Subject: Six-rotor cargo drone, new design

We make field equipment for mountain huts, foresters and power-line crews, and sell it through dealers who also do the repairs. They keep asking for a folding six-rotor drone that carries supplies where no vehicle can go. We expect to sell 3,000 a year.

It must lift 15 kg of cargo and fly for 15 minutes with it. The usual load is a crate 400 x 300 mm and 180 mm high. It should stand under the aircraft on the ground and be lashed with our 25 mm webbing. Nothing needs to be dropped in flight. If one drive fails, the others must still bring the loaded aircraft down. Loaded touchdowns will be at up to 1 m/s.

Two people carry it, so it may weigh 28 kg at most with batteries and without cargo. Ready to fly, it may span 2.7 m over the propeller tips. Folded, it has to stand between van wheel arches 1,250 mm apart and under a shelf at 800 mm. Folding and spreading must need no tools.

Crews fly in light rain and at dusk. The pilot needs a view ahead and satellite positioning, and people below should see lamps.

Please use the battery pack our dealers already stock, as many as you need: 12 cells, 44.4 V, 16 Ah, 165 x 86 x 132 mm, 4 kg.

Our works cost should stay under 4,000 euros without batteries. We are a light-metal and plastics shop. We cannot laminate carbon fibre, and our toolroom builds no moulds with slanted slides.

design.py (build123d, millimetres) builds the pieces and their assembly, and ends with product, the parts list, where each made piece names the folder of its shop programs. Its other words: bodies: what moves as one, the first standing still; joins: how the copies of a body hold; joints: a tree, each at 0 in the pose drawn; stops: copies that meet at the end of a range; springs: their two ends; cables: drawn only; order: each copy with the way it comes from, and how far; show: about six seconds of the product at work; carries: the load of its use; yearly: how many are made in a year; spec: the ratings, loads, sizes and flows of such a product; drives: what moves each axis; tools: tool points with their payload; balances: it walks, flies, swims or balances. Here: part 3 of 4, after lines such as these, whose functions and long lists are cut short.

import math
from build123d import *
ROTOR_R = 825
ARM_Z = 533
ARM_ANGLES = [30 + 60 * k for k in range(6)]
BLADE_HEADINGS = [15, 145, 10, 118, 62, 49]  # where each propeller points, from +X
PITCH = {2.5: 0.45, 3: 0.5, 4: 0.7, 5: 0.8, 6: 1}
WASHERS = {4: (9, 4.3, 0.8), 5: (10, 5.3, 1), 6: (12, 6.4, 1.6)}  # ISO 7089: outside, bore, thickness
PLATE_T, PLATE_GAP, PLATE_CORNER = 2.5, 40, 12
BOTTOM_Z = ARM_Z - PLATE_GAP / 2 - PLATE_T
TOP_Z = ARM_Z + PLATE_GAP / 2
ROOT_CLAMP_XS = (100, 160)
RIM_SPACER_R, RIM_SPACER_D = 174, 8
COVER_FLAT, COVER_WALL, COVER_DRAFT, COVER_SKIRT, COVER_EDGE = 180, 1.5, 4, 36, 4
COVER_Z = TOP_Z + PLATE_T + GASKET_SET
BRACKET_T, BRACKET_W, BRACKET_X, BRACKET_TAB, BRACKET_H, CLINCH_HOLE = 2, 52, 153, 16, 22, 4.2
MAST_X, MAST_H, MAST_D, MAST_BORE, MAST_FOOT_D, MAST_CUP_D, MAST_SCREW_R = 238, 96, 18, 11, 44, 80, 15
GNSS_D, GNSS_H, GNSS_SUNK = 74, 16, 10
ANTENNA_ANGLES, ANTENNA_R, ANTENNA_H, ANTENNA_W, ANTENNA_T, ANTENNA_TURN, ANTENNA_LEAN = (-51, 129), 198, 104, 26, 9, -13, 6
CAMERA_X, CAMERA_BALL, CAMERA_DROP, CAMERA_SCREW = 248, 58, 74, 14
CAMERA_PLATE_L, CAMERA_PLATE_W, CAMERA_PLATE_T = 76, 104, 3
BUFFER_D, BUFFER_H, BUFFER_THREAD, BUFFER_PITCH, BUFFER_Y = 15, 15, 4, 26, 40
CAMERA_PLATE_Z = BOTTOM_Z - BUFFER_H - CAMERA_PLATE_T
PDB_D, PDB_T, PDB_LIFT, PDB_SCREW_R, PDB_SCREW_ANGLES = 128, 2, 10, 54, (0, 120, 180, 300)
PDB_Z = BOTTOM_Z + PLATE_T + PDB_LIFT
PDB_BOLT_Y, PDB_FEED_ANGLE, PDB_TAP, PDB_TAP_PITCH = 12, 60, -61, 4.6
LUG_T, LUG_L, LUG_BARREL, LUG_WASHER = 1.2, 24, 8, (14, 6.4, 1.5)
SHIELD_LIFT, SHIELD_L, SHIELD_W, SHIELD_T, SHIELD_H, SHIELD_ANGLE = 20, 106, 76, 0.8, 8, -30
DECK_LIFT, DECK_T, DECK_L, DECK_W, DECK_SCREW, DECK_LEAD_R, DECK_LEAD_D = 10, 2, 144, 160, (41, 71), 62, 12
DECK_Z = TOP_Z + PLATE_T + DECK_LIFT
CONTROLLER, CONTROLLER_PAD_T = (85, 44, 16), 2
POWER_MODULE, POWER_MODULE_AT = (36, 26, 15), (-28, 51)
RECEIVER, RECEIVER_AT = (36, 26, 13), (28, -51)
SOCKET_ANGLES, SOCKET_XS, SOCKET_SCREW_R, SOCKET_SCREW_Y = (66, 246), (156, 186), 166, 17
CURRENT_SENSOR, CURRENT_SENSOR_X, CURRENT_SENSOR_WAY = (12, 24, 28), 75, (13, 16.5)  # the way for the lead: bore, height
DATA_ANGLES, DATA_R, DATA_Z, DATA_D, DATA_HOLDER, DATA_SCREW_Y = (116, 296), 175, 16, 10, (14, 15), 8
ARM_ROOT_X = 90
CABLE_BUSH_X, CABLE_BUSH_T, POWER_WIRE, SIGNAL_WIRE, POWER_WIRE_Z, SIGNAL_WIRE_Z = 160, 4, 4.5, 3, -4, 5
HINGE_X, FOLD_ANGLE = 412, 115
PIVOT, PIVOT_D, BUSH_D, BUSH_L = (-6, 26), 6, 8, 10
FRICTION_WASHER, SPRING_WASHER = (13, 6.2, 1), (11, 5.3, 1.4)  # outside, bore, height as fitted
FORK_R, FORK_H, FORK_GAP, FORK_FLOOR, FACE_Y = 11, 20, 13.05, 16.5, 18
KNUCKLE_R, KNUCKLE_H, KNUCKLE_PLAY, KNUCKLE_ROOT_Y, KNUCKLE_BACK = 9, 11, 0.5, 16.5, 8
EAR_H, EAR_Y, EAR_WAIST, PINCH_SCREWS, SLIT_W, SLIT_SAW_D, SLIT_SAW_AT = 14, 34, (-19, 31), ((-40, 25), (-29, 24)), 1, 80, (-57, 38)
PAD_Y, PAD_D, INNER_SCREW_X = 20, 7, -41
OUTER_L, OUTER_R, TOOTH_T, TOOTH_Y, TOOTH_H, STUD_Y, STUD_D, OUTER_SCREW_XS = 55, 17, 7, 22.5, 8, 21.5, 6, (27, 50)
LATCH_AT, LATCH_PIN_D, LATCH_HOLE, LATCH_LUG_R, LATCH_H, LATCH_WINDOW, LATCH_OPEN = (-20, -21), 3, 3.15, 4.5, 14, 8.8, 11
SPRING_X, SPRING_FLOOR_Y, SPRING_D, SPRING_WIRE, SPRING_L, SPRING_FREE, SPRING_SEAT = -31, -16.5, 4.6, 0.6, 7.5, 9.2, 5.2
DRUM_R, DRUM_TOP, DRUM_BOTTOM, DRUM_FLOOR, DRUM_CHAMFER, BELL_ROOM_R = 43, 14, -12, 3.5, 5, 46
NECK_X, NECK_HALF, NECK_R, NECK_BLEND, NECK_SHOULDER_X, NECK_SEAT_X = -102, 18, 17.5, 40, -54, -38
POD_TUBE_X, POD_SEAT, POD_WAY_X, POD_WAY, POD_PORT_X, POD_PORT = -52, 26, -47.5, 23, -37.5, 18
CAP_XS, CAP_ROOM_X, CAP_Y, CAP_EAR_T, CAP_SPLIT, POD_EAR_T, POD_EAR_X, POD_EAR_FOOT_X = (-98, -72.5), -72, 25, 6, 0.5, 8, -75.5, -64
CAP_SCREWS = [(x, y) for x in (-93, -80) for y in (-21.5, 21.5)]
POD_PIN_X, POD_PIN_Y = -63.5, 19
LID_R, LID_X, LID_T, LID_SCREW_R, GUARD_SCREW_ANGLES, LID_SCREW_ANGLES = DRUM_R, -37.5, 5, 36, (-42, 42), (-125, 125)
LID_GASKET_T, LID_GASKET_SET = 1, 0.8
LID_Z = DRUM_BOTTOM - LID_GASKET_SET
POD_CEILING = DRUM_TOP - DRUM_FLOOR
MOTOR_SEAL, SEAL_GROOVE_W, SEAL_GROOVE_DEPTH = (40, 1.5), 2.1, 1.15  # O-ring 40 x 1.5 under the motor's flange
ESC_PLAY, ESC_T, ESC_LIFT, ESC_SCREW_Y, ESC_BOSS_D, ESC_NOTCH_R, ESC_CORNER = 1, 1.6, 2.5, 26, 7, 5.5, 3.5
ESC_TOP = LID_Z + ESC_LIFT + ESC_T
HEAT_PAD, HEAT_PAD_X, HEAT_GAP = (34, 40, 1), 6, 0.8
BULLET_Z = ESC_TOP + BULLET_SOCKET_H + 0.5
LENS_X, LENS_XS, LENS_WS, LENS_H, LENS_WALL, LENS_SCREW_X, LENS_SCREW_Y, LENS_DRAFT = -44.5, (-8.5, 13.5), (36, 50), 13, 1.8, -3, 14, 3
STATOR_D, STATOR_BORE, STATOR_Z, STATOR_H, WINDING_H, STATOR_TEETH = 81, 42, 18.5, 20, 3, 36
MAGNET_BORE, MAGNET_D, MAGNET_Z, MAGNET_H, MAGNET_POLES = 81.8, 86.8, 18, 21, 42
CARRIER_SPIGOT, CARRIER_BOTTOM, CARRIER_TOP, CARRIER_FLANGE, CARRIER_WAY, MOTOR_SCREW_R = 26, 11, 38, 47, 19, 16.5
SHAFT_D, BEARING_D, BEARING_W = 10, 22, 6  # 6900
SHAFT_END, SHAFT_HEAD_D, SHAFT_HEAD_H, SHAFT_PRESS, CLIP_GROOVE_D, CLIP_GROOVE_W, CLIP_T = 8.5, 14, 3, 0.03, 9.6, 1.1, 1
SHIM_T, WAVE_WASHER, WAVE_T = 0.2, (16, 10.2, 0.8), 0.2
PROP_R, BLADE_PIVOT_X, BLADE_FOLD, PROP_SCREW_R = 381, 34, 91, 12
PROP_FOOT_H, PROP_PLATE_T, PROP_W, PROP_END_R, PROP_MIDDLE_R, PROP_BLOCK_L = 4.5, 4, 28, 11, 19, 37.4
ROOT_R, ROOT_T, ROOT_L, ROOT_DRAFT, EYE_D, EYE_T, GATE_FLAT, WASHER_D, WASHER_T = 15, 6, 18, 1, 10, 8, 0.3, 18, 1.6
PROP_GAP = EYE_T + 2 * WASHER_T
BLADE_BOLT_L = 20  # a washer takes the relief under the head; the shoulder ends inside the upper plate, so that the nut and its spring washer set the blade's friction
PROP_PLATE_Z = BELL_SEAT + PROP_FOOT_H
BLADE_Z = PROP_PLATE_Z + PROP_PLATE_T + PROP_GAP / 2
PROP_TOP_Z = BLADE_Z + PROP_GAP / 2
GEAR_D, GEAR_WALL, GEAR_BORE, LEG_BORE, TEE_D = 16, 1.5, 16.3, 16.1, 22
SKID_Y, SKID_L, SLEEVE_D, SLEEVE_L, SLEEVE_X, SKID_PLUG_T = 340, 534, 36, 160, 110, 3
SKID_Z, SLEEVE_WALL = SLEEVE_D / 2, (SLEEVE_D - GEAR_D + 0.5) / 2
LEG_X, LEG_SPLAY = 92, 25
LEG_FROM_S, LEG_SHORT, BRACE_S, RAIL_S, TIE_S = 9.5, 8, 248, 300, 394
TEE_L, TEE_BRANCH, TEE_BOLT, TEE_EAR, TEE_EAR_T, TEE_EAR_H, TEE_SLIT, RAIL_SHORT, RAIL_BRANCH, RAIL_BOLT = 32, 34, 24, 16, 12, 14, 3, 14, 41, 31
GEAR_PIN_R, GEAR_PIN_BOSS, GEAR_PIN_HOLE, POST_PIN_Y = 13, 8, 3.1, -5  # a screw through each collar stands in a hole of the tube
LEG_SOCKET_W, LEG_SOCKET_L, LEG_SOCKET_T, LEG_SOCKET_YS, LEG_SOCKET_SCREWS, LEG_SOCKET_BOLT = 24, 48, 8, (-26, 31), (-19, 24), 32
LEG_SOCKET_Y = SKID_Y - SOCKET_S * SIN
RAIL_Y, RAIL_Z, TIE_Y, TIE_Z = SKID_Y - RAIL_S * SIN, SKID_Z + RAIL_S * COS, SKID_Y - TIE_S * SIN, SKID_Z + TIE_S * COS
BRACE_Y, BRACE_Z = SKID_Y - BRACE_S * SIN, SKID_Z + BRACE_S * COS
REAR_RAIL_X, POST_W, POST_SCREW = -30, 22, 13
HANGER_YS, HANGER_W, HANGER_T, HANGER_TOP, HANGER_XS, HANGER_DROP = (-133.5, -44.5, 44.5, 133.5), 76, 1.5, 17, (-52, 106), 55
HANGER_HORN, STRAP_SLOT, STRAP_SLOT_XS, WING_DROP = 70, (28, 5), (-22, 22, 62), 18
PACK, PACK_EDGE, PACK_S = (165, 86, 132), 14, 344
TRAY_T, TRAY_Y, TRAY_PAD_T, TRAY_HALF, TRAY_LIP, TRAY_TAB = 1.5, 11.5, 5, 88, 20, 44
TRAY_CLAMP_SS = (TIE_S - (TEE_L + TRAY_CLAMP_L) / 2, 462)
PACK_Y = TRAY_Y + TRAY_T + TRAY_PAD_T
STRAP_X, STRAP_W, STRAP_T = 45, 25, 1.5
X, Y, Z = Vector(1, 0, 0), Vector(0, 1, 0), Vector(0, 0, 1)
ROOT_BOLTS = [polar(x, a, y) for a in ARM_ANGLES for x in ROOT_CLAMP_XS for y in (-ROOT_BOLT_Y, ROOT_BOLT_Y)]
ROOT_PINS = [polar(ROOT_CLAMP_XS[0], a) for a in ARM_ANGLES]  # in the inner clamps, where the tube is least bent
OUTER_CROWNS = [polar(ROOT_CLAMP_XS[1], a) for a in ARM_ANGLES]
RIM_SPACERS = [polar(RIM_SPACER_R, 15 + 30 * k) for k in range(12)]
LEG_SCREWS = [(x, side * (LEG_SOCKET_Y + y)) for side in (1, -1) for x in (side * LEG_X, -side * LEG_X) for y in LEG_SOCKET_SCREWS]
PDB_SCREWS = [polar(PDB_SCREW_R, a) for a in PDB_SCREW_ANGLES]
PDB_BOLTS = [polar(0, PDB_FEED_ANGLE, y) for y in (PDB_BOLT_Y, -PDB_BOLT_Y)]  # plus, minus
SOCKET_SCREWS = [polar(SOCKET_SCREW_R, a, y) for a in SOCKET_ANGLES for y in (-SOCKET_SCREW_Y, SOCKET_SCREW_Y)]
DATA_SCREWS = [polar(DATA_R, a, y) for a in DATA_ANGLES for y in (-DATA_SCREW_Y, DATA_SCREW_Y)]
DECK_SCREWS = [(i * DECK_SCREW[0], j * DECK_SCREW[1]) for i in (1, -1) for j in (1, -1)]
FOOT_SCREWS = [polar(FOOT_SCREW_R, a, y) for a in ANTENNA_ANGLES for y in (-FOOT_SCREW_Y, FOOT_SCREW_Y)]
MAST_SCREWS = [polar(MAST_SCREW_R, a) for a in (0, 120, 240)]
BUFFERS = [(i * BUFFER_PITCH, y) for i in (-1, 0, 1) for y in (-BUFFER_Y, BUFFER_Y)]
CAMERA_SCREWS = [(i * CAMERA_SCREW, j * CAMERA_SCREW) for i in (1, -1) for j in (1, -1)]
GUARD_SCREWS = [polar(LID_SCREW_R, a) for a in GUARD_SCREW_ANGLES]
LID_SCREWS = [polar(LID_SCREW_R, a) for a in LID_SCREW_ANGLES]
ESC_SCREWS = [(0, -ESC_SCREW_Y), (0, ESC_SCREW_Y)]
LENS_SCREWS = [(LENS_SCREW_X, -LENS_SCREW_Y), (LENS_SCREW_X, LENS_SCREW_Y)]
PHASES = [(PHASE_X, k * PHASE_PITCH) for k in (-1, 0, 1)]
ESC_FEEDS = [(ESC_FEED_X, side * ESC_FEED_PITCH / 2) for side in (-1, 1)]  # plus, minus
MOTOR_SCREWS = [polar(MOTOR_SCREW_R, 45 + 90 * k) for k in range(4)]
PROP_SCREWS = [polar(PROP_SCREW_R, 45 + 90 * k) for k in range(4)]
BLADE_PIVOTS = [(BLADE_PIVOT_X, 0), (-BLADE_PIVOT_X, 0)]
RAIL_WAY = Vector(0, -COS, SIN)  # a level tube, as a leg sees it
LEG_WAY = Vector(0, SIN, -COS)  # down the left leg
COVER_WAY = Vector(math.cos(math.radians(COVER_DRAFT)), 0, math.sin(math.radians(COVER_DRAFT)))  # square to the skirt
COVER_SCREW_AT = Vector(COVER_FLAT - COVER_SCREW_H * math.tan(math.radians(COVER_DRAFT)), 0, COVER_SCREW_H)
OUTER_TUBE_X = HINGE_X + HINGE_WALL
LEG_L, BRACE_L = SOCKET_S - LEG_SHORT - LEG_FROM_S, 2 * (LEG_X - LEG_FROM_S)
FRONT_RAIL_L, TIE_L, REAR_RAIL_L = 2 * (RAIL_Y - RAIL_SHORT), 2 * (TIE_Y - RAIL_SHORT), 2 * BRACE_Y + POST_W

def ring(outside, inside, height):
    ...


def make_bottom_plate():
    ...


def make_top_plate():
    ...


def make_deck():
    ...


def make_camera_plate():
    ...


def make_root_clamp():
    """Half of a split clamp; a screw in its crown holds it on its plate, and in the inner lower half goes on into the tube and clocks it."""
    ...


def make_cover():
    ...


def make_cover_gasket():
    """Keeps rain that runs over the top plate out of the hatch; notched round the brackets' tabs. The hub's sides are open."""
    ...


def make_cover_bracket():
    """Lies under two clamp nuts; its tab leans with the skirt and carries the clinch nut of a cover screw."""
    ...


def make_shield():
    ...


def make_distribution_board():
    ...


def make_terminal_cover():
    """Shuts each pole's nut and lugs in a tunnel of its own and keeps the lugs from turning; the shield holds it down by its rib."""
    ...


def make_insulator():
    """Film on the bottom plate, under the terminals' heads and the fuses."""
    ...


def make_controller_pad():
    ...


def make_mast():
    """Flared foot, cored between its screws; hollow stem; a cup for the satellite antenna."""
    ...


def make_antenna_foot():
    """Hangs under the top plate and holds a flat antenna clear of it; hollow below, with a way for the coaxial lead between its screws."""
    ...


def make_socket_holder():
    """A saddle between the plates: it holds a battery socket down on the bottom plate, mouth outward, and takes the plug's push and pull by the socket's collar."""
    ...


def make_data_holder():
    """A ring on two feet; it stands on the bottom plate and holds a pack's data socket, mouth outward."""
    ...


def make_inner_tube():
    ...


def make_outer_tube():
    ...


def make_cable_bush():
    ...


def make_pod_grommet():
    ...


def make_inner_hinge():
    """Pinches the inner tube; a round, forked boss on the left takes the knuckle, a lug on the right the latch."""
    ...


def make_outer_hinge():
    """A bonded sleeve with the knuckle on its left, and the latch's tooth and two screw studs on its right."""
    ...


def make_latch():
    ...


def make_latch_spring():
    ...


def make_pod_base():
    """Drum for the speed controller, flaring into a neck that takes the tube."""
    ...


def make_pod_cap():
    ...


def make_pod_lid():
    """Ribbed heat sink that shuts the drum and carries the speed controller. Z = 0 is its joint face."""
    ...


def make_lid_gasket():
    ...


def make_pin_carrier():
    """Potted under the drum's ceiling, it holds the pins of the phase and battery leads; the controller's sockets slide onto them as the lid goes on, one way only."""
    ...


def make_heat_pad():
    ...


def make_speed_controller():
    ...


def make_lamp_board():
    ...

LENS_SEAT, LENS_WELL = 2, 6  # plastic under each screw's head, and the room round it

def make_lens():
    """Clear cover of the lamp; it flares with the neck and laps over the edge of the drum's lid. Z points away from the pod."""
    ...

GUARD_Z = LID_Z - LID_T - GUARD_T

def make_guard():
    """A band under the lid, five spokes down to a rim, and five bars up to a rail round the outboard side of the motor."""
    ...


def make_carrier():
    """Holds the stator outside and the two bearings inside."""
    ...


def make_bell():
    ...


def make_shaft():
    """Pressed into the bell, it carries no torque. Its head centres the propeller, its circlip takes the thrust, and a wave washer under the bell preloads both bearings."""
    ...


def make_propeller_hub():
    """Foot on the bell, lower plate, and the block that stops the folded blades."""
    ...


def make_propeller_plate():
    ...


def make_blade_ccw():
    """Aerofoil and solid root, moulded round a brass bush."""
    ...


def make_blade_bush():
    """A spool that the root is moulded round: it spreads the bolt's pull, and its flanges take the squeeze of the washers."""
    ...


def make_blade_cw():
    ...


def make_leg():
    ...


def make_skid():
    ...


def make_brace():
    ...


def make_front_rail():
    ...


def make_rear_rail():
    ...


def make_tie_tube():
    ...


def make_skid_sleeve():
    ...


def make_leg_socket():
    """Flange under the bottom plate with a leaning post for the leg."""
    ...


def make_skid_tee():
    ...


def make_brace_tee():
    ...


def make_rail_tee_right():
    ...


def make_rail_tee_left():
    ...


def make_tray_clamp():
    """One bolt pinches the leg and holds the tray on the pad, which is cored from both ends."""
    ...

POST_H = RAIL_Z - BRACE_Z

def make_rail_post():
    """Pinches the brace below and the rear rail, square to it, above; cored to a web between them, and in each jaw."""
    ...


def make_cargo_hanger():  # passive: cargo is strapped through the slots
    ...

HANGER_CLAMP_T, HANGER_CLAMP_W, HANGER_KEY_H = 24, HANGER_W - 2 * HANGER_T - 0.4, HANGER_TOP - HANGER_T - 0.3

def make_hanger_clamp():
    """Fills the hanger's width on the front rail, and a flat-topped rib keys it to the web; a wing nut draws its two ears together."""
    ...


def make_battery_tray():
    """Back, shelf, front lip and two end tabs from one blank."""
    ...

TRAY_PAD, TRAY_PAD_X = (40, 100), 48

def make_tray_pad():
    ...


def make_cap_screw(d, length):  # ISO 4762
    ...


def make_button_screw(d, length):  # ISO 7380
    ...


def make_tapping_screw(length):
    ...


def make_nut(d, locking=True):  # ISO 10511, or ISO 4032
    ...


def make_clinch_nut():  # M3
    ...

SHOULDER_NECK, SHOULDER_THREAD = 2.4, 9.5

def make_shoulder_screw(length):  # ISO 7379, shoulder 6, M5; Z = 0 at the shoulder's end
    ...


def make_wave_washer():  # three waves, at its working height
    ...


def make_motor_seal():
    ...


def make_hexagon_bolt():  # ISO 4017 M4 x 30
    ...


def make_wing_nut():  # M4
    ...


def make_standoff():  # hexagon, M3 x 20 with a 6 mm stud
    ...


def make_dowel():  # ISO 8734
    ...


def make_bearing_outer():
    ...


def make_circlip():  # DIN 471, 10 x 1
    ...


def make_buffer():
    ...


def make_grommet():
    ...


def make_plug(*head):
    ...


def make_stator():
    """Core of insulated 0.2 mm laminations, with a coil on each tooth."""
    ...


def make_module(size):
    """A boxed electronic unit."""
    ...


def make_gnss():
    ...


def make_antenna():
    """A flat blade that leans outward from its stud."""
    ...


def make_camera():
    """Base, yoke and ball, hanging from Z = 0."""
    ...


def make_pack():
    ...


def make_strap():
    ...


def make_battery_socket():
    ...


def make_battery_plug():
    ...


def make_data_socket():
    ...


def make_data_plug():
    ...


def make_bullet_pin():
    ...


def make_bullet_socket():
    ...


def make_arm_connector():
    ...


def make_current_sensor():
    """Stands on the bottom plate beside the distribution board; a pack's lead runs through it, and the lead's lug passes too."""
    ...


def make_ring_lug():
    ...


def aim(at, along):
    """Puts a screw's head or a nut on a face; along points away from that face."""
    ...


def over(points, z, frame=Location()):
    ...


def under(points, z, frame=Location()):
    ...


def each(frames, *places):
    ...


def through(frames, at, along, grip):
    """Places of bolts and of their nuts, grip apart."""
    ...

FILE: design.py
ARMS = [Pos(0, 0, ARM_Z) * Rot(0, 0, a) for a in ARM_ANGLES]
HINGES = each(ARMS, Pos(HINGE_X, 0, 0))
PODS = each(ARMS, Pos(ROTOR_R, 0, 0))
ROTORS = [pod * Rot(0, 0, heading - a) for pod, heading, a in zip(PODS, BLADE_HEADINGS, ARM_ANGLES)]
BLADE_SEATS = [Rot(0, 0, a) * Pos(BLADE_PIVOT_X, 0, BLADE_Z) for a in (0, 180)]
SPOKES = [Rot(0, 0, a) for a in ARM_ANGLES]
SIDES = [Rot(0, 0, a) * Pos(0, SKID_Y, SKID_Z) * Rot(LEG_SPLAY, 0, 0) for a in (0, 180)]  # left, right
LEGS = each(SIDES, Pos(LEG_X, 0, 0), Pos(-LEG_X, 0, 0))  # left front, left rear, right rear, right front
LEGS_OUT = each(SIDES, Pos(LEG_X, 0, 0), Pos(-LEG_X, 0, 0) * Rot(0, 0, 180))
LEG_SOCKETS = [Rot(0, 0, a) * Pos(x, LEG_SOCKET_Y, BOTTOM_Z) for a in (0, 180) for x in (LEG_X, -LEG_X)]
BRACE_TEES = each(LEGS_OUT, Pos(0, 0, BRACE_S))
RIGHT_TEES = [LEGS[0] * Pos(0, 0, RAIL_S), LEGS[2] * Pos(0, 0, TIE_S)]
LEFT_TEES = [LEGS[3] * Pos(0, 0, RAIL_S), LEGS[1] * Pos(0, 0, TIE_S)]
TRAY_CLAMPS = each(SIDES, *[Pos(side * LEG_X, 0, s) * Rot(0, 90 + 90 * side, 0) for s in TRAY_CLAMP_SS for side in (1, -1)])
POSTS = [Pos(REAR_RAIL_X, y, BRACE_Z) * Rot(0, 0, a) for y, a in ((BRACE_Y, 0), (-BRACE_Y, 180))]
HANGERS = [Pos(0, y, RAIL_Z) for y in HANGER_YS]
SOCKETS = [Pos(0, 0, BOTTOM_Z + PLATE_T) * Rot(0, 0, a) for a in SOCKET_ANGLES]
DATA_PORTS = [Pos(0, 0, BOTTOM_Z + PLATE_T) * Rot(0, 0, a) for a in DATA_ANGLES]
CURRENT_SENSORS = [Pos(0, 0, BOTTOM_Z + PLATE_T) * Rot(0, 0, PDB_FEED_ANGLE + 180 * k) * Pos(CURRENT_SENSOR_X, PDB_BOLT_Y, 0) for k in (0, 1)]  # round plus of the first pack, minus of the second
FEET = [Pos(0, 0, TOP_Z) * Rot(0, 0, a) for a in ANTENNA_ANGLES]
CAMERA, MAST = Pos(CAMERA_X, 0, 0), Pos(MAST_X, 0, 0)

LUGS = [Pos(x, y, PDB_Z + PDB_T + k * LUG_T) * Rot(0, 0, PDB_FEED_ANGLE + 180 * k) for k in (0, 1) for x, y in PDB_BOLTS]
GEAR_BOLTS = [  # M4 bolts and nuts of the gear, by the fitting that they close
    through(BRACE_TEES, (-TEE_BOLT, 0, 0), Y, TEE_D + 1), through([RIGHT_TEES[0], LEFT_TEES[0], RIGHT_TEES[1], LEFT_TEES[1]], RAIL_WAY * RAIL_BOLT, X, TEE_D + 1),
    through(POSTS, (0, 0, -POST_SCREW), Y, POST_W), through(POSTS, (0, 0, POST_H + POST_SCREW), X, POST_W), through(LEG_SOCKETS, LEG_WAY * LEG_SOCKET_BOLT, X, LEG_SOCKET_W)]
PINCH_BOLTS = [through(BRACE_TEES + RIGHT_TEES, (TEE_EAR, 0, 0), Y, TEE_EAR_T), through(LEFT_TEES, (-TEE_EAR, 0, 0), Y, TEE_EAR_T)]
SKID_BOLTS = [through(LEGS, (0, 0, 0), Y, TEE_D + 1), through(LEGS_OUT, (0, 0, TEE_BOLT), X, TEE_D + 1)]
GEAR_PINS = [place for frames, at, along in ((BRACE_TEES, (0, 0, 0), Y), (RIGHT_TEES, (0, 0, 0), -X), (LEFT_TEES, (0, 0, 0), X), (POSTS, (0, POST_PIN_Y, POST_H), -X))
             for place in each(frames, aim(Vector(at) + along * GEAR_PIN_R, along))]
SKID_ENDS = each(SIDES, Location(), Rot(0, 0, 180))

if __name__ == "__main__":
    def copies(piece, places):
        return [place * piece for place in places]

    m3_nut, m4_nut, m5_nut = make_nut(3), make_nut(4), make_nut(5)
    m3x6, m3x8, m4x6 = make_button_screw(3, 6), make_button_screw(3, 8), make_button_screw(4, 6)
    m3_spacer, tapping_screw = ring(6, 3, PDB_LIFT), make_tapping_screw(9.5)
    assembly = Compound(children=[
        Pos(0, 0, BOTTOM_Z) * make_bottom_plate(),  # Bottom plate-1
        Pos(0, 0, TOP_Z) * make_top_plate(),  # Top plate-1
        *copies(make_root_clamp(), each(ARMS, *[Pos(x, 0, 0) * Rot(a, 0, 0) for a in (180, 0) for x in ROOT_CLAMP_XS])),  # Root clamp
        *copies(make_cap_screw(4, 55), under(ROOT_BOLTS, BOTTOM_Z - WASHERS[4][2])),  # Root bolt
        *copies(ring(*WASHERS[4]), under(ROOT_BOLTS, BOTTOM_Z) + over([p for k, p in enumerate(ROOT_BOLTS) if k % 4 < 2], TOP_Z + PLATE_T)),  # Root washer
        *copies(m4_nut, [Pos(x, y, TOP_Z + PLATE_T + (WASHERS[4][2] if k % 4 < 2 else BRACKET_T)) for k, (x, y) in enumerate(ROOT_BOLTS)]),  # Root nut
        *copies(make_button_screw(4, 10), under(ROOT_PINS, BOTTOM_Z)),  # Root pin screw
        *copies(m4x6, under(OUTER_CROWNS, BOTTOM_Z) + over(ROOT_PINS, TOP_Z + PLATE_T)),  # Clamp screw
        *copies(make_button_screw(4, 8), over(OUTER_CROWNS, TOP_Z + PLATE_T + BRACKET_T)),  # Bracket screw
        *copies(ring(RIM_SPACER_D, 4, PLATE_GAP), over(RIM_SPACERS, BOTTOM_Z + PLATE_T)),  # Rim spacer
        *copies(make_button_screw(4, 10), under(RIM_SPACERS, BOTTOM_Z) + over(RIM_SPACERS, TOP_Z + PLATE_T)),  # Rim screw
        Pos(0, 0, COVER_Z) * make_cover(),  # Cover-1
        Pos(0, 0, TOP_Z + PLATE_T) * make_cover_gasket(),  # Cover gasket-1
        *copies(make_cover_bracket(), each(SPOKES, Pos(0, 0, TOP_Z + PLATE_T))),  # Cover bracket
        *copies(make_clinch_nut(), each(SPOKES, aim(COVER_SCREW_AT + Z * COVER_Z - COVER_WAY * (COVER_WALL + BRACKET_T), -COVER_WAY))),  # Cover nut
        *copies(ring(7, 3.2, 1), each(SPOKES, aim(COVER_SCREW_AT + Z * COVER_Z, COVER_WAY))),  # Cover washer
        *copies(m3x8, each(SPOKES, aim(COVER_SCREW_AT + Z * COVER_Z + COVER_WAY * 0.85, COVER_WAY))),  # Cover screw
        Pos(0, 0, PDB_Z) * make_distribution_board(),  # Distribution board-1
        *copies(m3_spacer, over(PDB_SCREWS, PDB_Z - PDB_LIFT)),  # Board spacer
        *copies(m3x8, under(PDB_SCREWS, BOTTOM_Z)),  # Board screw
        *copies(make_standoff(), over(PDB_SCREWS, PDB_Z + PDB_T)),  # Shield standoff
        Pos(0, 0, PDB_Z + PDB_T + SHIELD_LIFT) * Rot(0, 0, SHIELD_ANGLE) * make_shield(),  # Shield-1
        *copies(m3x6, over(PDB_SCREWS, PDB_Z + PDB_T + SHIELD_LIFT + SHIELD_T)),  # Shield screw
        *copies(make_arm_connector(), each(SPOKES, Pos(0, 0, PDB_Z + PDB_T))),  # Arm connector
        *copies(make_ring_lug(), LUGS),  # Ring lug
        *copies(make_button_screw(6, 12), under(PDB_BOLTS, PDB_Z)),  # Terminal bolt
        *copies(ring(*LUG_WASHER), over(PDB_BOLTS, PDB_Z + PDB_T + 2 * LUG_T)),  # Terminal washer
        *copies(make_nut(6, False), over(PDB_BOLTS, PDB_Z + PDB_T + 2 * LUG_T + LUG_WASHER[2])),  # Terminal nut
        Pos(0, 0, PDB_Z + PDB_T) * Rot(0, 0, PDB_FEED_ANGLE) * make_terminal_cover(),  # Terminal cover-1
        Pos(0, 0, BOTTOM_Z + PLATE_T) * make_insulator(),  # Insulator-1
        *copies(make_current_sensor(), CURRENT_SENSORS),  # Current sensor
        *copies(make_socket_holder(), SOCKETS),  # Socket holder
        *copies(make_battery_socket(), SOCKETS),  # Battery socket
        *copies(make_battery_plug(), SOCKETS),  # Battery plug
        *copies(tapping_screw, under(SOCKET_SCREWS, BOTTOM_Z)),  # Socket screw
        *copies(make_data_holder(), DATA_PORTS),  # Data holder
        *copies(make_data_socket(), DATA_PORTS),  # Data socket
        *copies(make_data_plug(), DATA_PORTS),  # Data plug
        *copies(tapping_screw, under(DATA_SCREWS, BOTTOM_Z)),  # Data holder screw
        Pos(0, 0, DECK_Z) * make_deck(),  # Deck-1
        *copies(m3_spacer, over(DECK_SCREWS, DECK_Z - DECK_LIFT)),  # Deck spacer
        *copies(m3x8, under(DECK_SCREWS, TOP_Z)),  # Deck spacer screw
        *copies(m3x6, over(DECK_SCREWS, DECK_Z + DECK_T)),  # Deck screw
        Pos(0, 0, DECK_Z + DECK_T) * make_controller_pad(),  # Controller pad-1
        Pos(0, 0, DECK_Z + DECK_T + CONTROLLER_PAD_T) * make_module(CONTROLLER),  # Flight controller-1
        Pos(*POWER_MODULE_AT, DECK_Z + DECK_T) * make_module(POWER_MODULE),  # Power module-1
        Pos(*RECEIVER_AT, DECK_Z + DECK_T) * make_module(RECEIVER),  # Receiver-1
        MAST * Pos(0, 0, TOP_Z + PLATE_T) * make_mast(),  # Mast-1
        MAST * Pos(0, 0, TOP_Z + PLATE_T + MAST_H - GNSS_SUNK) * make_gnss(),  # Satellite antenna-1
        *copies(tapping_screw, under(MAST_SCREWS, TOP_Z, MAST)),  # Mast screw
        *copies(make_antenna_foot(), FEET),  # Antenna foot
        *copies(make_antenna(), each(FEET, Pos(ANTENNA_R, 0, 0))),  # Flat antenna
        *copies(tapping_screw, over(FOOT_SCREWS, TOP_Z + PLATE_T)),  # Foot screw
        CAMERA * Pos(0, 0, CAMERA_PLATE_Z) * make_camera_plate(),  # Camera plate-1
        CAMERA * Pos(0, 0, BOTTOM_Z) * make_grommet(),  # Camera grommet-1
        CAMERA * Pos(0, 0, CAMERA_PLATE_Z) * make_camera(),  # Camera-1
        *copies(m3x8, over(CAMERA_SCREWS, CAMERA_PLATE_Z + CAMERA_PLATE_T, CAMERA)),  # Camera screw
        *copies(make_buffer(), over(BUFFERS, BOTTOM_Z - BUFFER_H, CAMERA)),  # Camera buffer
        *copies(m4x6, under(BUFFERS, CAMERA_PLATE_Z, CAMERA) + over(BUFFERS, BOTTOM_Z + PLATE_T, CAMERA)),  # Buffer screw
        *copies(make_inner_tube(), each(ARMS, Pos(ARM_ROOT_X, 0, 0))),  # Inner tube
        *copies(make_inner_hinge(), HINGES),  # Inner hinge
        *copies(make_cap_screw(4, EAR_H), each(HINGES, *under(PINCH_SCREWS, -EAR_H / 2))),  # Hinge pinch screw
        *copies(m4x6, each(HINGES, aim((INNER_SCREW_X, -PAD_Y, 0), -Y))),  # Hinge pin screw
        *copies(make_shoulder_screw(FORK_H), each(HINGES, *under([PIVOT], FORK_H / 2))),  # Pivot bolt
        *copies(ring(*WASHERS[6]), each(HINGES, Pos(*PIVOT, FORK_H / 2))),  # Pivot washer
        *copies(ring(*SPRING_WASHER), each(HINGES, Pos(*PIVOT, FORK_H / 2 + WASHERS[6][2]))),  # Pivot spring washer
        *copies(m5_nut, each(HINGES, Pos(*PIVOT, FORK_H / 2 + WASHERS[6][2] + SPRING_WASHER[2]))),  # Pivot nut
        *copies(ring(BUSH_D, PIVOT_D + 0.03, BUSH_L), each(HINGES, Pos(*PIVOT, -BUSH_L / 2))),  # Pivot bush
        *copies(ring(*FRICTION_WASHER), each(HINGES, *over([PIVOT], KNUCKLE_H / 2), *under([PIVOT], -KNUCKLE_H / 2))),  # Friction washer
        *copies(make_latch(), HINGES),  # Latch
        *copies(make_dowel(), each(HINGES, Pos(*LATCH_AT, -LATCH_H / 2))),  # Latch pin
        *copies(make_latch_spring(), each(HINGES, aim((SPRING_X, SPRING_FLOOR_Y, 0), -Y))),  # Latch spring
        *copies(make_outer_hinge(), HINGES),  # Outer hinge
        *copies(make_cap_screw(3, 8), each(HINGES, *[aim((x, -STUD_Y, 0), -Y) for x in OUTER_SCREW_XS])),  # Sleeve screw
        *copies(make_outer_tube(), each(ARMS, Pos(OUTER_TUBE_X, 0, 0))),  # Outer tube
        *copies(make_cable_bush(), each(ARMS, Location(Plane.YZ.offset(CABLE_BUSH_X)))),  # Cable bush
        *copies(make_pod_base(), PODS),  # Pod base
        *copies(make_pod_grommet(), each(PODS, Location(Plane.YZ.offset(POD_TUBE_X)) * Rot(0, 0, 180))),  # Pod grommet
        *copies(make_pin_carrier(), PODS),  # Pin carrier
        *copies(make_bullet_pin(), each(PODS, *over(PHASES + ESC_FEEDS, BULLET_Z))),  # Bullet pin
        *copies(make_bullet_socket(), each(PODS, *over(PHASES + ESC_FEEDS, ESC_TOP))),  # Bullet socket
        *copies(make_motor_seal(), each(PODS, Pos(0, 0, DRUM_TOP - SEAL_GROOVE_DEPTH / 2))),  # Motor seal
        *copies(make_lid_gasket(), each(PODS, Pos(0, 0, (DRUM_BOTTOM + LID_Z - LID_GASKET_T) / 2))),  # Lid gasket
        *copies(make_pod_cap(), PODS),  # Pod cap
        *copies(make_cap_screw(3, 14), each(PODS, *under(CAP_SCREWS, -CAP_EAR_T))),  # Cap screw
        *copies(m3x6, each(PODS, aim((POD_PIN_X, -POD_PIN_Y, 0), -Y))),  # Pod pin screw
        *copies(make_pod_lid(), each(PODS, Pos(0, 0, LID_Z))),  # Pod lid
        *copies(make_button_screw(3, 12), each(PODS, *under(LID_SCREWS, LID_Z - LID_T))),  # Lid screw
        *copies(make_heat_pad(), each(PODS, Pos(HEAT_PAD_X, 0, LID_Z + ESC_LIFT - HEAT_GAP))),  # Heat pad
        *copies(make_speed_controller(), each(PODS, Pos(0, 0, LID_Z + ESC_LIFT))),  # Speed controller
        *copies(m3x8, each(PODS, *over(ESC_SCREWS, ESC_TOP))),  # Controller screw
        *copies(make_guard(), PODS),  # Guard
        *copies(make_button_screw(3, 16), each(PODS, *under(GUARD_SCREWS, GUARD_Z))),  # Guard screw
        *copies(make_lamp_board(), each(PODS, *under([(LENS_X, 0)], -NECK_HALF))),  # Lamp board
        *copies(make_lens(), each(PODS, *under([(LENS_X, 0)], -NECK_HALF))),  # Lens
        *copies(make_cap_screw(2.5, 8), each(PODS, *under(LENS_SCREWS, -NECK_HALF - LENS_SEAT, Pos(LENS_X, 0, 0)))),  # Lens screw
        *copies(make_carrier(), PODS),  # Carrier
        *copies(make_cap_screw(4, 12), each(PODS, *under(MOTOR_SCREWS, POD_CEILING))),  # Motor screw
        *copies(make_stator(), PODS),  # Stator
        *copies(make_bearing_outer(), each(PODS, Pos(0, 0, CARRIER_BOTTOM), Pos(0, 0, CARRIER_TOP - BEARING_W))),  # Bearing outer ring
        *copies(ring(13.8, SHAFT_D, BEARING_W), each(ROTORS, Pos(0, 0, CARRIER_BOTTOM), Pos(0, 0, CARRIER_TOP - BEARING_W))),  # Bearing inner ring
        *copies(make_bell(), ROTORS),  # Bell
        *copies(ring(MAGNET_D - 0.06, MAGNET_BORE, MAGNET_H), each(ROTORS, Pos(0, 0, MAGNET_Z))),  # Magnet ring
        *copies(make_shaft(), ROTORS),  # Shaft
        *copies(ring(WAVE_WASHER[0], SHAFT_D + 0.1, SHIM_T), each(ROTORS, Pos(0, 0, CARRIER_TOP))),  # Shim
        *copies(make_wave_washer(), each(ROTORS, Pos(0, 0, CARRIER_TOP + SHIM_T))),  # Wave washer
        *copies(make_circlip(), each(ROTORS, Pos(0, 0, CARRIER_BOTTOM - CLIP_T))),  # Circlip
        *copies(make_propeller_hub(), ROTORS),  # Propeller hub
        *copies(make_propeller_plate(), each(ROTORS, Pos(0, 0, PROP_TOP_Z))),  # Propeller plate
        *copies(make_cap_screw(4, 30), each(ROTORS, *over(PROP_SCREWS, PROP_TOP_Z + PROP_PLATE_T))),  # Propeller screw
        *copies(make_shoulder_screw(BLADE_BOLT_L), each(ROTORS, *under(BLADE_PIVOTS, PROP_PLATE_Z - WASHERS[6][2] + BLADE_BOLT_L))),  # Blade bolt
        *copies(ring(*WASHERS[6]), each(ROTORS, *under(BLADE_PIVOTS, PROP_PLATE_Z))),  # Blade bolt washer
        *copies(ring(*SPRING_WASHER), each(ROTORS, *over(BLADE_PIVOTS, PROP_TOP_Z + PROP_PLATE_T))),  # Blade spring washer
        *copies(m5_nut, each(ROTORS, *over(BLADE_PIVOTS, PROP_TOP_Z + PROP_PLATE_T + SPRING_WASHER[2]))),  # Blade nut
        *copies(ring(WASHER_D, WASHERS[6][1], WASHER_T), each(ROTORS, *over(BLADE_PIVOTS, BLADE_Z - PROP_GAP / 2), *over(BLADE_PIVOTS, BLADE_Z + EYE_T / 2))),  # Blade washer
        *copies(make_blade_ccw(), each(ROTORS[0::2], *BLADE_SEATS)),  # Blade CCW
        *copies(make_blade_cw(), each(ROTORS[1::2], *BLADE_SEATS)),  # Blade CW
        *copies(make_blade_bush(), each(ROTORS, *BLADE_SEATS)),  # Blade bush
        *copies(make_leg_socket(), LEG_SOCKETS),  # Leg socket
        *copies(ring(*WASHERS[5]), over(LEG_SCREWS, BOTTOM_Z + PLATE_T)),  # Leg socket washer
        *copies(make_cap_screw(5, 12), over(LEG_SCREWS, BOTTOM_Z + PLATE_T + WASHERS[5][2])),  # Leg socket screw
        *copies(make_leg(), each(LEGS, Location(Plane((0, 0, LEG_FROM_S), x_dir=Z, z_dir=Y)))),  # Leg
        *copies(make_skid(), each(SIDES, Pos(-SKID_L / 2, 0, 0))),  # Skid
        *copies(make_skid_tee(), LEGS),  # Skid tee
        *copies(make_skid_sleeve(), each(SKID_ENDS, Pos(SLEEVE_X, 0, 0))),  # Skid sleeve
        *copies(make_plug((GEAR_D, SKID_PLUG_T), (SLEEVE_D - 2, SKID_PLUG_T), (SLEEVE_D - 4, SKID_PLUG_T + 2)), each(SKID_ENDS, aim((SKID_L / 2, 0, 0), X))),  # Skid plug
        *copies(make_cap_screw(3, 30), [place for bolts, _ in SKID_BOLTS for place in bolts]),  # Skid bolt
        *copies(m3_nut, [place for _, nuts in SKID_BOLTS for place in nuts]),  # Skid nut
        *copies(make_brace(), each(SIDES, Pos(-BRACE_L / 2, 0, BRACE_S))),  # Brace
        *copies(make_brace_tee(), BRACE_TEES),  # Brace tee
        *copies(make_rail_tee_right(), RIGHT_TEES),  # Rail tee right
        *copies(make_rail_tee_left(), LEFT_TEES),  # Rail tee left
        *copies(make_rail_post(), POSTS),  # Rail post
        Pos(LEG_X, -FRONT_RAIL_L / 2, RAIL_Z) * Rot(0, 0, 90) * make_front_rail(),  # Front rail-1
        Pos(REAR_RAIL_X, -REAR_RAIL_L / 2, RAIL_Z) * Rot(0, 0, 90) * make_rear_rail(),  # Rear rail-1
        *copies(make_plug((GEAR_D, 1), (GEAR_D - 2, 2)), [aim((REAR_RAIL_X, side * REAR_RAIL_L / 2, RAIL_Z), side * Y) for side in (1, -1)]),  # Rail plug
        Pos(-LEG_X, -TIE_L / 2, TIE_Z) * Rot(0, 0, 90) * make_tie_tube(),  # Tie tube-1
        *copies(make_cap_screw(4, 30), [place for bolts, _ in GEAR_BOLTS for place in bolts]),  # Gear bolt
        *copies(m4_nut, [place for _, nuts in GEAR_BOLTS for place in nuts]),  # Gear nut
        *copies(make_cap_screw(4, 20), [place for bolts, _ in PINCH_BOLTS for place in bolts]),  # Pinch bolt
        *copies(m4_nut, [place for _, nuts in PINCH_BOLTS for place in nuts]),  # Pinch nut
        *copies(tapping_screw, GEAR_PINS),  # Gear pin screw
        *copies(make_cargo_hanger(), HANGERS),  # Cargo hanger
        *copies(make_hanger_clamp(), each(HANGERS, Pos(LEG_X, 0, 0))),  # Hanger clamp
        *copies(make_wing_nut(), each(HANGERS, aim((LEG_X + HANGER_CLAMP_T / 2, 0, -WING_DROP), X))),  # Wing nut
        *copies(make_hexagon_bolt(), each(HANGERS, Pos(LEG_X - HANGER_CLAMP_T / 2 + 3, 0, -WING_DROP) * Rot(0, -90, 0) * Rot(0, 0, 30))),  # Hanger bolt
        *copies(make_tray_clamp(), TRAY_CLAMPS),  # Tray clamp
        *copies(make_battery_tray(), SIDES),  # Battery tray
        *copies(make_button_screw(4, 25), each(TRAY_CLAMPS, aim((TEE_EAR, TRAY_Y + TRAY_T, 0), Y))),  # Tray bolt
        *copies(m4_nut, each(TRAY_CLAMPS, aim((TEE_EAR, -TEE_EAR_T / 2, 0), -Y))),  # Tray nut
        *copies(make_tray_pad(), each(SIDES, *[Pos(x, PACK_Y, PACK_S + PACK[2] / 2) * Rot(90, 0, 0) for x in (TRAY_PAD_X, -TRAY_PAD_X)])),  # Tray pad
        *copies(make_pack(), each(SIDES, Pos(0, PACK_Y, PACK_S))),  # Battery pack
        *copies(make_strap(), each(SIDES, Pos(STRAP_X, 0, 0), Pos(-STRAP_X, 0, 0))),  # Battery strap
    ])


# ---------------------------------------------------------------- product
def made(name, material, finish, **more):
    return {name: {"folder": name.lower().replace(" ", "_"), "material": material, "finish": finish, **more}}


def bought(names, what, finish="blackened steel", **more):
    return {name: {"bought": what, "finish": finish, **more} for name in names.split(", ")}


def thread(d, start, end, at=(0, 0), male=False):
    return {"male": male, "d": d, "pitch": PITCH[d], "from": [*at, start], "to": [*at, end]}


def of(name, k=0, n=1):
    """The k-th set of n copies of a piece."""
    return [f"{name}-{k * n + i + 1}" for i in range(n)]


def one(name, k=0):
    return f"{name}-{k + 1}"


def spot(frame, *point):
    return list((frame * Pos(*point)).position)


def way(frame, along):
    return list((frame * Pos(along)).position - frame.position)


def put(names, along=Z, travel=40, frame=Location()):
    return {"put": [names] if isinstance(names, str) else names, "from": way(frame, along), "travel": travel}


def group(name, first, steps, *how):
    return [{"group": name, "steps": [{"put": [first]}, *steps]}, put("@" + name, *how)]


def bolted(bolt, nut, places, *indices):
    """Each bolt goes in from its head's side, then its nut."""
    return [step for i in indices for step in (put(one(bolt, i), Z, 36, places[i]), put(one(nut, i), -Z, 10, places[i]))]

ALU, ALU_HARD, ALU_SHEET, LAMINATE, NYLON = "aluminium 6061-T6", "aluminium 7075-T6", "aluminium 5052-H32", "phenolic laminate", "PA6-GF30"
ALU_CAST, NYLON_V0, LATCH_STEEL = "aluminium A380", "PA6-GF30 V0", "stainless steel 420"
ANODISED, CARBON, BLACK, STAINLESS = "black anodised", "#17181a plastic", "black plastic", "stainless steel"
MOTOR_KIT, MAIN_PLUG = f"frameless outrunner motor 8120, {STATOR_TEETH} slots, {MAGNET_POLES} poles, 100 KV, 50 V, 80 A peak, 6 N m", "anti-spark battery connector, two 8 mm contacts, 110 A, 180 A peak"
DATA_PLUG, BULLET = "sealed push-pull circular connector, 4 poles, dia. 10", "gold-plated bullet connector 4 mm, 70 A"
# Machine screws without a locking nut or patch go in with threadlocker, of a plastic-safe grade at lens, guard and cover; it also seals the controller screws in the pod lid.
# The root bolts are class 12.9, at 2.8 N m; the four screws of a pod's clamp cap are drawn up crosswise to 0.5 N m.
# Each bell is balanced with its magnet ring by putty in its recess; the blades of a propeller are paired by static moment within 0.2 % and balanced on their hub to G6.3.
PIECES = [
    made("Bottom plate", ALU_HARD, ANODISED), made("Top plate", ALU_HARD, ANODISED), made("Camera plate", LAMINATE, CARBON), made("Deck", LAMINATE, CARBON),
    made("Root clamp", ALU, ANODISED), made("Cover", "ASA", "#3c4046 plastic"), made("Cover gasket", "foam", "black foam"), made("Cover bracket", ALU_SHEET, "aluminium"),
    made("Shield", ALU_SHEET, "aluminium"), made("Controller pad", "foam", "grey foam"), made("Mast", NYLON, BLACK), made("Antenna foot", NYLON, BLACK), made("Data holder", NYLON, BLACK),
    *[made(name, NYLON_V0, BLACK) for name in ("Socket holder", "Terminal cover", "Pin carrier")], made("Insulator", "PET", BLACK),
    made("Distribution board", "FR4", "green"), made("Speed controller", "FR4", "green"), made("Lamp board", "FR4", "white"),
    made("Inner tube", ALU_HARD, ANODISED), made("Outer tube", ALU_HARD, ANODISED), made("Inner hinge", ALU_HARD, ANODISED), made("Outer hinge", ALU_HARD, ANODISED),
    made("Cable bush", "rubber EPDM", "black rubber"), made("Pod grommet", "rubber EPDM", "black rubber"), made("Latch", LATCH_STEEL, "blackened steel"), made("Latch spring", "stainless steel 304", STAINLESS),
    made("Pod base", ALU_CAST, "black paint"), made("Pod cap", ALU, ANODISED), made("Pod lid", ALU, ANODISED), made("Lid gasket", "rubber EPDM", "black rubber"),
    made("Blade bush", "brass C360", "brass"),
    made("Lens", "PC", "clear"), made("Guard", "PA6-GF30", BLACK), made("Carrier", ALU, "aluminium"), made("Bell", ALU, ANODISED), made("Shaft", "stainless steel 303", STAINLESS),
    made("Propeller hub", ALU_HARD, ANODISED), made("Propeller plate", ALU_HARD, ANODISED), made("Blade CCW", "PA6-GF30", CARBON), made("Blade CW", "PA6-GF30", CARBON),
    made("Leg", ALU_HARD, ANODISED), made("Skid", ALU_HARD, ANODISED), *[made(name, ALU, ANODISED) for name in ("Leg socket", "Brace", "Front rail", "Rear rail", "Tie tube")], made("Skid sleeve", "foam", "black foam"),
    *[made(name, NYLON, BLACK) for name in ("Skid tee", "Brace tee", "Rail tee right", "Rail tee left", "Rail post", "Tray clamp", "Hanger clamp")],
    made("Cargo hanger", ALU_SHEET, ANODISED), made("Battery tray", ALU_SHEET, ANODISED), made("Tray pad", "foam", "black foam"),
    bought("Root bolt", "ISO4762 M4x55"), bought("Propeller screw, Gear bolt", "ISO4762 M4x30"), bought("Pinch bolt", "ISO4762 M4x20"),
    bought("Hinge pinch screw", "ISO4762 M4x14", STAINLESS), bought("Motor screw", "ISO4762 M4x12"), bought("Leg socket screw", "ISO4762 M5x12"),
    bought("Skid bolt", "ISO4762 M3x30"), bought("Cap screw", "ISO4762 M3x14"), bought("Sleeve screw", "ISO4762 M3x8", STAINLESS), bought("Lens screw", "ISO4762 M2.5x8", STAINLESS),
    bought("Root pin screw, Rim screw", "ISO7380 M4x10"), bought("Bracket screw", "ISO7380 M4x8"),
    bought("Buffer screw, Hinge pin screw, Clamp screw", "ISO7380 M4x6", STAINLESS), bought("Pod pin screw", "ISO7380 M3x6", STAINLESS),
    bought("Tray bolt", "ISO7380 M4x25"), bought("Terminal bolt", "ISO7380 M6x12", "brass"), bought("Shield screw, Deck screw", "ISO7380 M3x6"),
    bought("Cover screw, Board screw, Deck spacer screw, Camera screw, Controller screw", "ISO7380 M3x8"), bought("Lid screw", "ISO7380 M3x12"),
    bought("Guard screw", "ISO7380 M3x16"), bought("Mast screw, Foot screw, Socket screw, Data holder screw, Gear pin screw", "TAPPING 2.9x9.5"), bought("Cover nut", "CLINCH M3", "zinc steel"),
    bought("Root washer", "ISO7089 M4"), bought("Leg socket washer", "ISO7089 M5"), bought("Pivot washer, Blade bolt washer", "ISO7089 M6"), bought("Motor seal", "ORING 40x1.5", "black rubber"),
    bought("Skid nut", "ISO10511 M3"), bought("Root nut, Gear nut, Pinch nut, Tray nut", "ISO10511 M4"), bought("Pivot nut, Blade nut", "ISO7040 M5"),
    bought("Hanger bolt", "ISO4017 M4x30"), bought("Terminal nut", "ISO4032 M6", "brass"), bought("Bearing outer ring, Bearing inner ring", "BEARING 6900", "steel"),
    *[bought(name, f"shoulder screw 6 x {length:.0f}, M5, ISO 7379, 12.9", material="alloy steel 12.9", grams=grams, threads=[thread(5, -SHOULDER_NECK, -SHOULDER_THREAD, male=True)])
      for name, length, grams in (("Pivot bolt", FORK_H, 8.2), ("Blade bolt", BLADE_BOLT_L, 8.2))],
    bought("Latch pin", "hardened dowel pin 3 m6 x 14, steel, ISO 8734", "steel", material="hardened steel", grams=0.8),
    bought("Wing nut", "self-locking wing nut M4 with nylon insert", material="steel", grams=2.2, threads=[thread(4, 0, 5.2)]),
    bought("Terminal washer", "conical spring washer DIN 6796 M6, 6.4 x 14 x 1.5", "zinc steel", material="spring steel", grams=1.4),
    bought("Pivot spring washer, Blade spring washer", "conical spring washer DIN 6796 M5, 5.3 x 11 x 1.2", material="spring steel", grams=0.7),
    bought("Friction washer", "friction washer 6.2 x 13 x 1, resin-bonded brake lining", "dark grey", material="friction lining", grams=0.2),
    bought("Wave washer", "wave spring washer 10 x 16 x 0.2, for 10 mm shaft, 30 N", "steel", material="spring steel", grams=0.19, flexible=True),
    bought("Heat pad", "thermal gap pad 34 x 40 x 1, ceramic-filled silicone, 5 W/mK, insulating", "grey silicone", material="silicone", grams=4.3),
    bought("Bullet pin, Bullet socket", BULLET, "gold", material="brass", grams=1.4), bought("Data socket, Data plug", DATA_PLUG, BLACK, material="PA6", grams=5),
    bought("Rim spacer", "aluminium round spacer M4 x 40, threaded, outside 8", ANODISED, material="aluminium", grams=4.2, threads=[thread(4, 0, PLATE_GAP)]),
    bought("Board spacer, Deck spacer", "aluminium round spacer M3 x 10, threaded, outside 6", "aluminium", material="aluminium", grams=0.6, threads=[thread(3, 0, PDB_LIFT)]),
    bought("Shield standoff", "male-female hexagon standoff M3 x 20 + 6, brass", "brass", material="brass", grams=4.3, threads=[thread(3, 0, -6, male=True), thread(3, SHIELD_LIFT, SHIELD_LIFT - 8)]),
    bought("Pivot bush", "wrapped composite bush 6 x 8 x 10", "tin-plated steel", material="mild steel strip with sintered bronze and PTFE lining", grams=1.6),
    bought("Blade washer", "large ptfe washer DIN 9021 M6, 6.4 x 18 x 1.6", "white plastic", material="PTFE", grams=0.8),
    bought("Shim", "shim ring 10 x 16 x 0.2, steel, DIN 988", "steel", material="steel", grams=0.19),
    bought("Circlip", "shaft circlip DIN 471 10 x 1, groove 9.6 x 1.1", material="spring steel", grams=0.35, flexible=True),
    bought("Camera buffer", "rubber buffer mount 15 x 15 M4, two tapped holes", "black rubber", material="rubber on steel plates", grams=7, threads=[thread(4, 0, BUFFER_THREAD), thread(4, BUFFER_H, BUFFER_H - BUFFER_THREAD)]),
    bought("Skid plug", "rubber end plug for tube dia. 16 x 1.5, wide head", "black rubber", material="rubber", grams=4.5),
    bought("Rail plug", "rubber end plug for tube dia. 16 x 1.5", "black rubber", material="rubber", grams=2.2),
    bought("Camera grommet", "rubber cable grommet, hole 11, bore 8, panel 2.5, EPDM", "black rubber", material="rubber EPDM", grams=0.5),
    bought("Cover washer", "rubber washer M3, 3.2 x 7 x 1, EPDM", "black rubber", material="rubber EPDM", grams=0.04),
    bought("Stator", MOTOR_KIT, "copper", material="copper on silicon steel", grams=430), bought("Magnet ring", MOTOR_KIT, "steel", material="neodymium magnets in a steel ring", grams=105),
    bought("Flight controller", "flight controller with IMU and barometer, for an external compass, 5 V 3 W, 8 motor outputs, 2 current inputs", "#d9771e plastic", material="aluminium", grams=75),
    bought("Power module", "power module 12S, 12 V 6 A and 5 V 3 A, fused, with voltage sensing", "aluminium", material="aluminium", grams=40),
    bought("Receiver", "radio control and video link receiver, 12 V 5 W, with a 12 V camera port", BLACK, material="ABS", grams=25),
    bought("Satellite antenna", "GNSS receiver, antenna and compass puck, 5 V 0.5 W, with status lamp", BLACK, material="ASA", grams=55),
    bought("Flat antenna", "blade antenna 2.4 GHz with coaxial lead", "#2a2d33 plastic", material="ABS", grams=18),
    bought("Camera", "pilot camera in a ball housing, 12 V 4 W", BLACK, material="aluminium", grams=190, threads=[thread(3, 0, -7, at) for at in CAMERA_SCREWS]),
    bought("Battery pack", "lithium battery pack 12S, 44.4 V 16 Ah, 15 C, with 200 A fuse, protection and thermistor", "#202226 plastic", material="lithium cells in PVC", grams=4000),
    bought("Battery strap", "webbing strap 25 mm with buckle", "black fabric", material="fabric", grams=18, flexible=True),
    bought("Battery socket, Battery plug", MAIN_PLUG, BLACK, material="PA6", grams=20),
    bought("Arm connector", "XT60 board socket with plug, 60 A", "yellow plastic", material="PA6", grams=8),
    bought("Ring lug", "ring terminal M6, 10 mm2, tinned copper", "tin", material="copper", grams=4),
    bought("Current sensor", "Hall-effect current sensor 200 A, 5 V, opening 13", BLACK, material="PA6", grams=15),
]

bodies, joints, joins, stops, springs, drives = {"frame": []}, [], [], [], [], []
BLADES = [of("Blade CW" if k % 2 else "Blade CCW", k // 2, 2) for k in range(6)]
# For transport each hub stands across its arm, and both blades lie back along the tube.
PARKED = {f"rotor {k + 1}": (a + 90 - heading) % 180 for k, (a, heading) in enumerate(zip(ARM_ANGLES, BLADE_HEADINGS))}
STOWED = {f"blade {k + 1}{tag}": 90 * side * (1 if (a + 90 - heading) % 360 < 180 else -1)
          for k, (a, heading) in enumerate(zip(ARM_ANGLES, BLADE_HEADINGS)) for tag, side in (("a", 1), ("b", -1))}

for k, (hinge, pod, rotor) in enumerate(zip(HINGES, PODS, ROTORS)):
    n, after = k + 1, (k + 1) % 6 + 1
    part = lambda name: one(name, k)
    bodies[f"arm {n}"] = [*map(part, ("Outer hinge", "Outer tube", "Pod base", "Pod grommet", "Pod cap", "Pod pin screw", "Pod lid", "Heat pad", "Speed controller", "Guard", "Lamp board", "Lens", "Carrier", "Stator",
                                      "Pin carrier", "Motor seal", "Lid gasket", "Pivot bush")),
                          *[c for name in ("Friction washer", "Sleeve screw", "Lid screw", "Controller screw", "Guard screw", "Lens screw", "Bearing outer ring") for c in of(name, k, 2)],
                          *of("Cap screw", k, 4), *of("Motor screw", k, 4), *of("Bullet pin", k, 5), *of("Bullet socket", k, 5)]
    bodies[f"rotor {n}"] = [*map(part, ("Bell", "Magnet ring", "Shaft", "Shim", "Wave washer", "Circlip", "Propeller hub", "Propeller plate")),
                            *[c for name in ("Bearing inner ring", "Blade bolt", "Blade bolt washer", "Blade spring washer", "Blade nut") for c in of(name, k, 2)], *of("Propeller screw", k, 4), *of("Blade washer", k, 4)]
    bodies[f"latch {n}"] = [part("Latch")]
    joints += [
        # With its arm folded the latch has no tooth to stop on, and sinks 3 degrees further, onto the sleeve
        {"name": f"latch {n}", "type": "hinge", "on": "frame", "moves": f"latch {n}", "at": spot(hinge, *LATCH_AT, 0), "axis": [0, 0, -1], "range": [0, LATCH_OPEN]},
        # The latch holds the arm spread. Folded, it stays by friction: the pivot nut, at 1.8 N m on its spring washer, draws the fork's thin lugs onto the friction washers with 1.5 kN, for 5 N m.
        {"name": f"fold {n}", "type": "hinge", "on": "frame", "moves": f"arm {n}", "at": spot(hinge, *PIVOT, 0), "axis": [0, 0, 1], "range": [0, FOLD_ANGLE], "holds_by": [part("Latch"), part("Outer hinge")],
         "after": {**PARKED, **STOWED, f"latch {n}": LATCH_OPEN, f"latch {after}": LATCH_OPEN, f"fold {after}": 96}},
        {"name": f"rotor {n}", "type": "hinge", "on": f"arm {n}", "moves": f"rotor {n}", "at": spot(pod, 0, 0, CARRIER_TOP), "axis": [0, 0, 1]}]
    stops += [{"joint": f"fold {n}", "at": at, "between": [part("Outer hinge"), part("Inner hinge")]} for at in (0, FOLD_ANGLE)]
    stops += [{"joint": f"latch {n}", "at": at, "between": [part("Latch"), part(half)]} for at, half in ((0, "Outer hinge"), (LATCH_OPEN, "Inner hinge"))]
    for i, (tag, seat, blade) in enumerate(zip("ab", BLADE_SEATS, BLADES[k])):
        bodies[f"blade {n}{tag}"] = [blade, of("Blade bush", k, 2)[i]]
        joins.append([blade, of("Blade bush", k, 2)[i], "overmould"])
        joints.append({"name": f"blade {n}{tag}", "type": "hinge", "on": f"rotor {n}", "moves": f"blade {n}{tag}", "at": spot(rotor * seat, 0, 0, 0), "axis": [0, 0, 1],
                       "range": [-BLADE_FOLD, BLADE_FOLD], "holds_by": [of("Blade washer", k, 4)[i], of("Blade bush", k, 2)[i]]})
        stops += [{"joint": f"blade {n}{tag}", "at": at, "between": [blade, part("Propeller hub")]} for at in (-BLADE_FOLD, BLADE_FOLD)]
    springs.append({"copy": part("Latch spring"), "from": ["frame", spot(hinge, SPRING_X, SPRING_FLOOR_Y, 0)], "to": [f"latch {n}", spot(hinge, SPRING_X, SPRING_FLOOR_Y - SPRING_L, 0)]})
    drives.append({"joint": f"rotor {n}", "by": [part("Stator"), part("Magnet ring")], "rated": 3, "peak": 6, "speed": 27000})  # direct drive, 4,500 rpm on full packs
    joins += [[c, part("Inner tube"), "clamp"] for c in (*of("Root clamp", k, 4), part("Inner hinge"))]
    joins += [[part(a), part(b), how] for a, b, how in (
        ("Latch pin", "Inner hinge", "press"), ("Outer tube", "Outer hinge", "glue"), ("Pod cap", "Outer tube", "clamp"), ("Pod base", "Outer tube", "clamp"), ("Stator", "Carrier", "glue"),
        ("Magnet ring", "Bell", "glue"), ("Shaft", "Bell", "press"), ("Lamp board", "Pod base", "glue"), ("Heat pad", "Pod lid", "glue"), ("Pin carrier", "Pod base", "glue"), ("Circlip", "Shaft", "snap"),
        ("Cable bush", "Inner tube", "press"), ("Pod grommet", "Pod base", "press"), ("Cover nut", "Cover bracket", "press"))]
    joins += [[c, part(seat), how] for name, count, seat, how in (
        ("Pivot bush", 1, "Outer hinge", "press"), ("Friction washer", 2, "Outer hinge", "glue"), ("Bearing outer ring", 2, "Carrier", "press"),
        ("Bullet pin", 5, "Pin carrier", "glue"), ("Bullet socket", 5, "Speed controller", "solder")) for c in of(name, k, count)]
    joins.append([part("Arm connector"), "Distribution board-1", "solder"])

RAIL_TEES = ["Rail tee right-1", "Rail tee left-2", "Rail tee right-2", "Rail tee left-1"]  # by leg
for k in range(4):
    side, leg = k // 2, one("Leg", k)
    joins += [[c, leg, "clamp"] for c in (one("Brace tee", k), RAIL_TEES[k], *of("Tray clamp", side, 4)[k % 2::2])]
    joins += [[one("Skid sleeve", k), one("Skid", side), "press"], [one("Skid plug", k), one("Skid", side), "press"], [one("Hanger clamp", k), "Front rail-1", "clamp"],
              [one("Tray pad", k), one("Battery tray", side), "glue"]]
    joins += [[one("Battery strap", k), one(name, side), "tie"] for name in ("Battery pack", "Battery tray")]
for k in range(2):
    joins += [[one("Rail post", k), one("Brace", k), "clamp"], [one("Rail post", k), "Rear rail-1", "clamp"], [one("Rail plug", k), "Rear rail-1", "press"],
              [one("Flat antenna", k), one("Antenna foot", k), "glue"], [one("Data socket", k), one("Data holder", k), "glue"],
              [one("Current sensor", k), "Bottom plate-1", "glue"]]
joins.append(["Camera grommet-1", "Bottom plate-1", "snap"])
joins += [[a + "-1", b + "-1", "glue"] for a, b in (("Cover gasket", "Top plate"), ("Insulator", "Bottom plate"), ("Controller pad", "Deck"), ("Flight controller", "Controller pad"), ("Power module", "Deck"), ("Receiver", "Deck"), ("Satellite antenna", "Mast"))]


def gear_steps():
    gear, pinch, skid = ([place for bolts, _ in sets for place in bolts] for sets in (GEAR_BOLTS, PINCH_BOLTS, SKID_BOLTS))
    steps = [{"put": ["Front rail-1"]}]
    for k in range(4):
        steps += group(f"hanger {k + 1}", one("Hanger clamp", k), [put(one("Hanger bolt", k), -X, 45), put(one("Wing nut", k), X, 20), put(one("Cargo hanger", k), Z, 100)], Y, 400)
    steps += [put("Rear rail-1", Y, 440), put("Rail tee right-1", Y), put("Rail tee left-1", -Y), *bolted("Gear bolt", "Gear nut", gear, 4, 5)]
    for k, side in enumerate(SIDES):
        tees = of("Brace tee", k, 2)
        steps += group(f"brace {k + 1}", one("Brace", k), [put(one("Rail post", k), -X, 80), put(tees[0], X, 40, side), put(tees[1], -X, 40, side),
                                                           *bolted("Gear bolt", "Gear nut", gear, 2 * k, 2 * k + 1, 8 + k)], -Y if k else Y, 60)
    steps += [put(of("Leg", 0, 2), -Z, 320, SIDES[0]), put("Leg-4", -Z, 320, SIDES[1]), put(of("Tray clamp", 0, 2), Z, 190, SIDES[0])]
    steps += group("tie", "Tie tube-1", [put("Rail tee left-2", Y), put("Rail tee right-2", -Y), *bolted("Gear bolt", "Gear nut", gear, 6, 7)], Z, 180, SIDES[0])
    steps += [put("Tray clamp-5", Y, 40, SIDES[1]), put("Tray clamp-6", Z, 190, SIDES[1]), put("Leg-3", -Z, 320, SIDES[1]), *bolted("Gear bolt", "Gear nut", gear, 10, 11), *bolted("Pinch bolt", "Pinch nut", pinch, *range(8))]
    steps += [put(one("Gear pin screw", k), Z, 12, place) for k, place in enumerate(GEAR_PINS)]
    steps += [put("Rail plug-1", Y, 20), put("Rail plug-2", -Y, 20)]
    for k, side in enumerate(SIDES):
        tees, ends = of("Skid tee", k, 2), list(zip(of("Skid sleeve", k, 2), of("Skid plug", k, 2), (X, -X)))
        steps += [put(of("Tray clamp", 2 * k + 1, 2), Z, 100, side), put(of("Leg socket", k, 2), Z, 50, side)]
        steps += bolted("Gear bolt", "Gear nut", gear, 12 + 2 * k, 13 + 2 * k)
        steps += group(f"skid {k + 1}", one("Skid", k), [put(tees[0], X, 200, side), put(tees[1], -X, 200, side), *bolted("Skid bolt", "Skid nut", skid, 2 * k, 2 * k + 1)], -Z, 40, side)
        steps += bolted("Skid bolt", "Skid nut", skid, 4 + 2 * k, 5 + 2 * k)
        steps += [step for sleeve, plug, out in ends for step in (put(sleeve, out, 170, side), put(plug, out, 20, side))]
    return steps
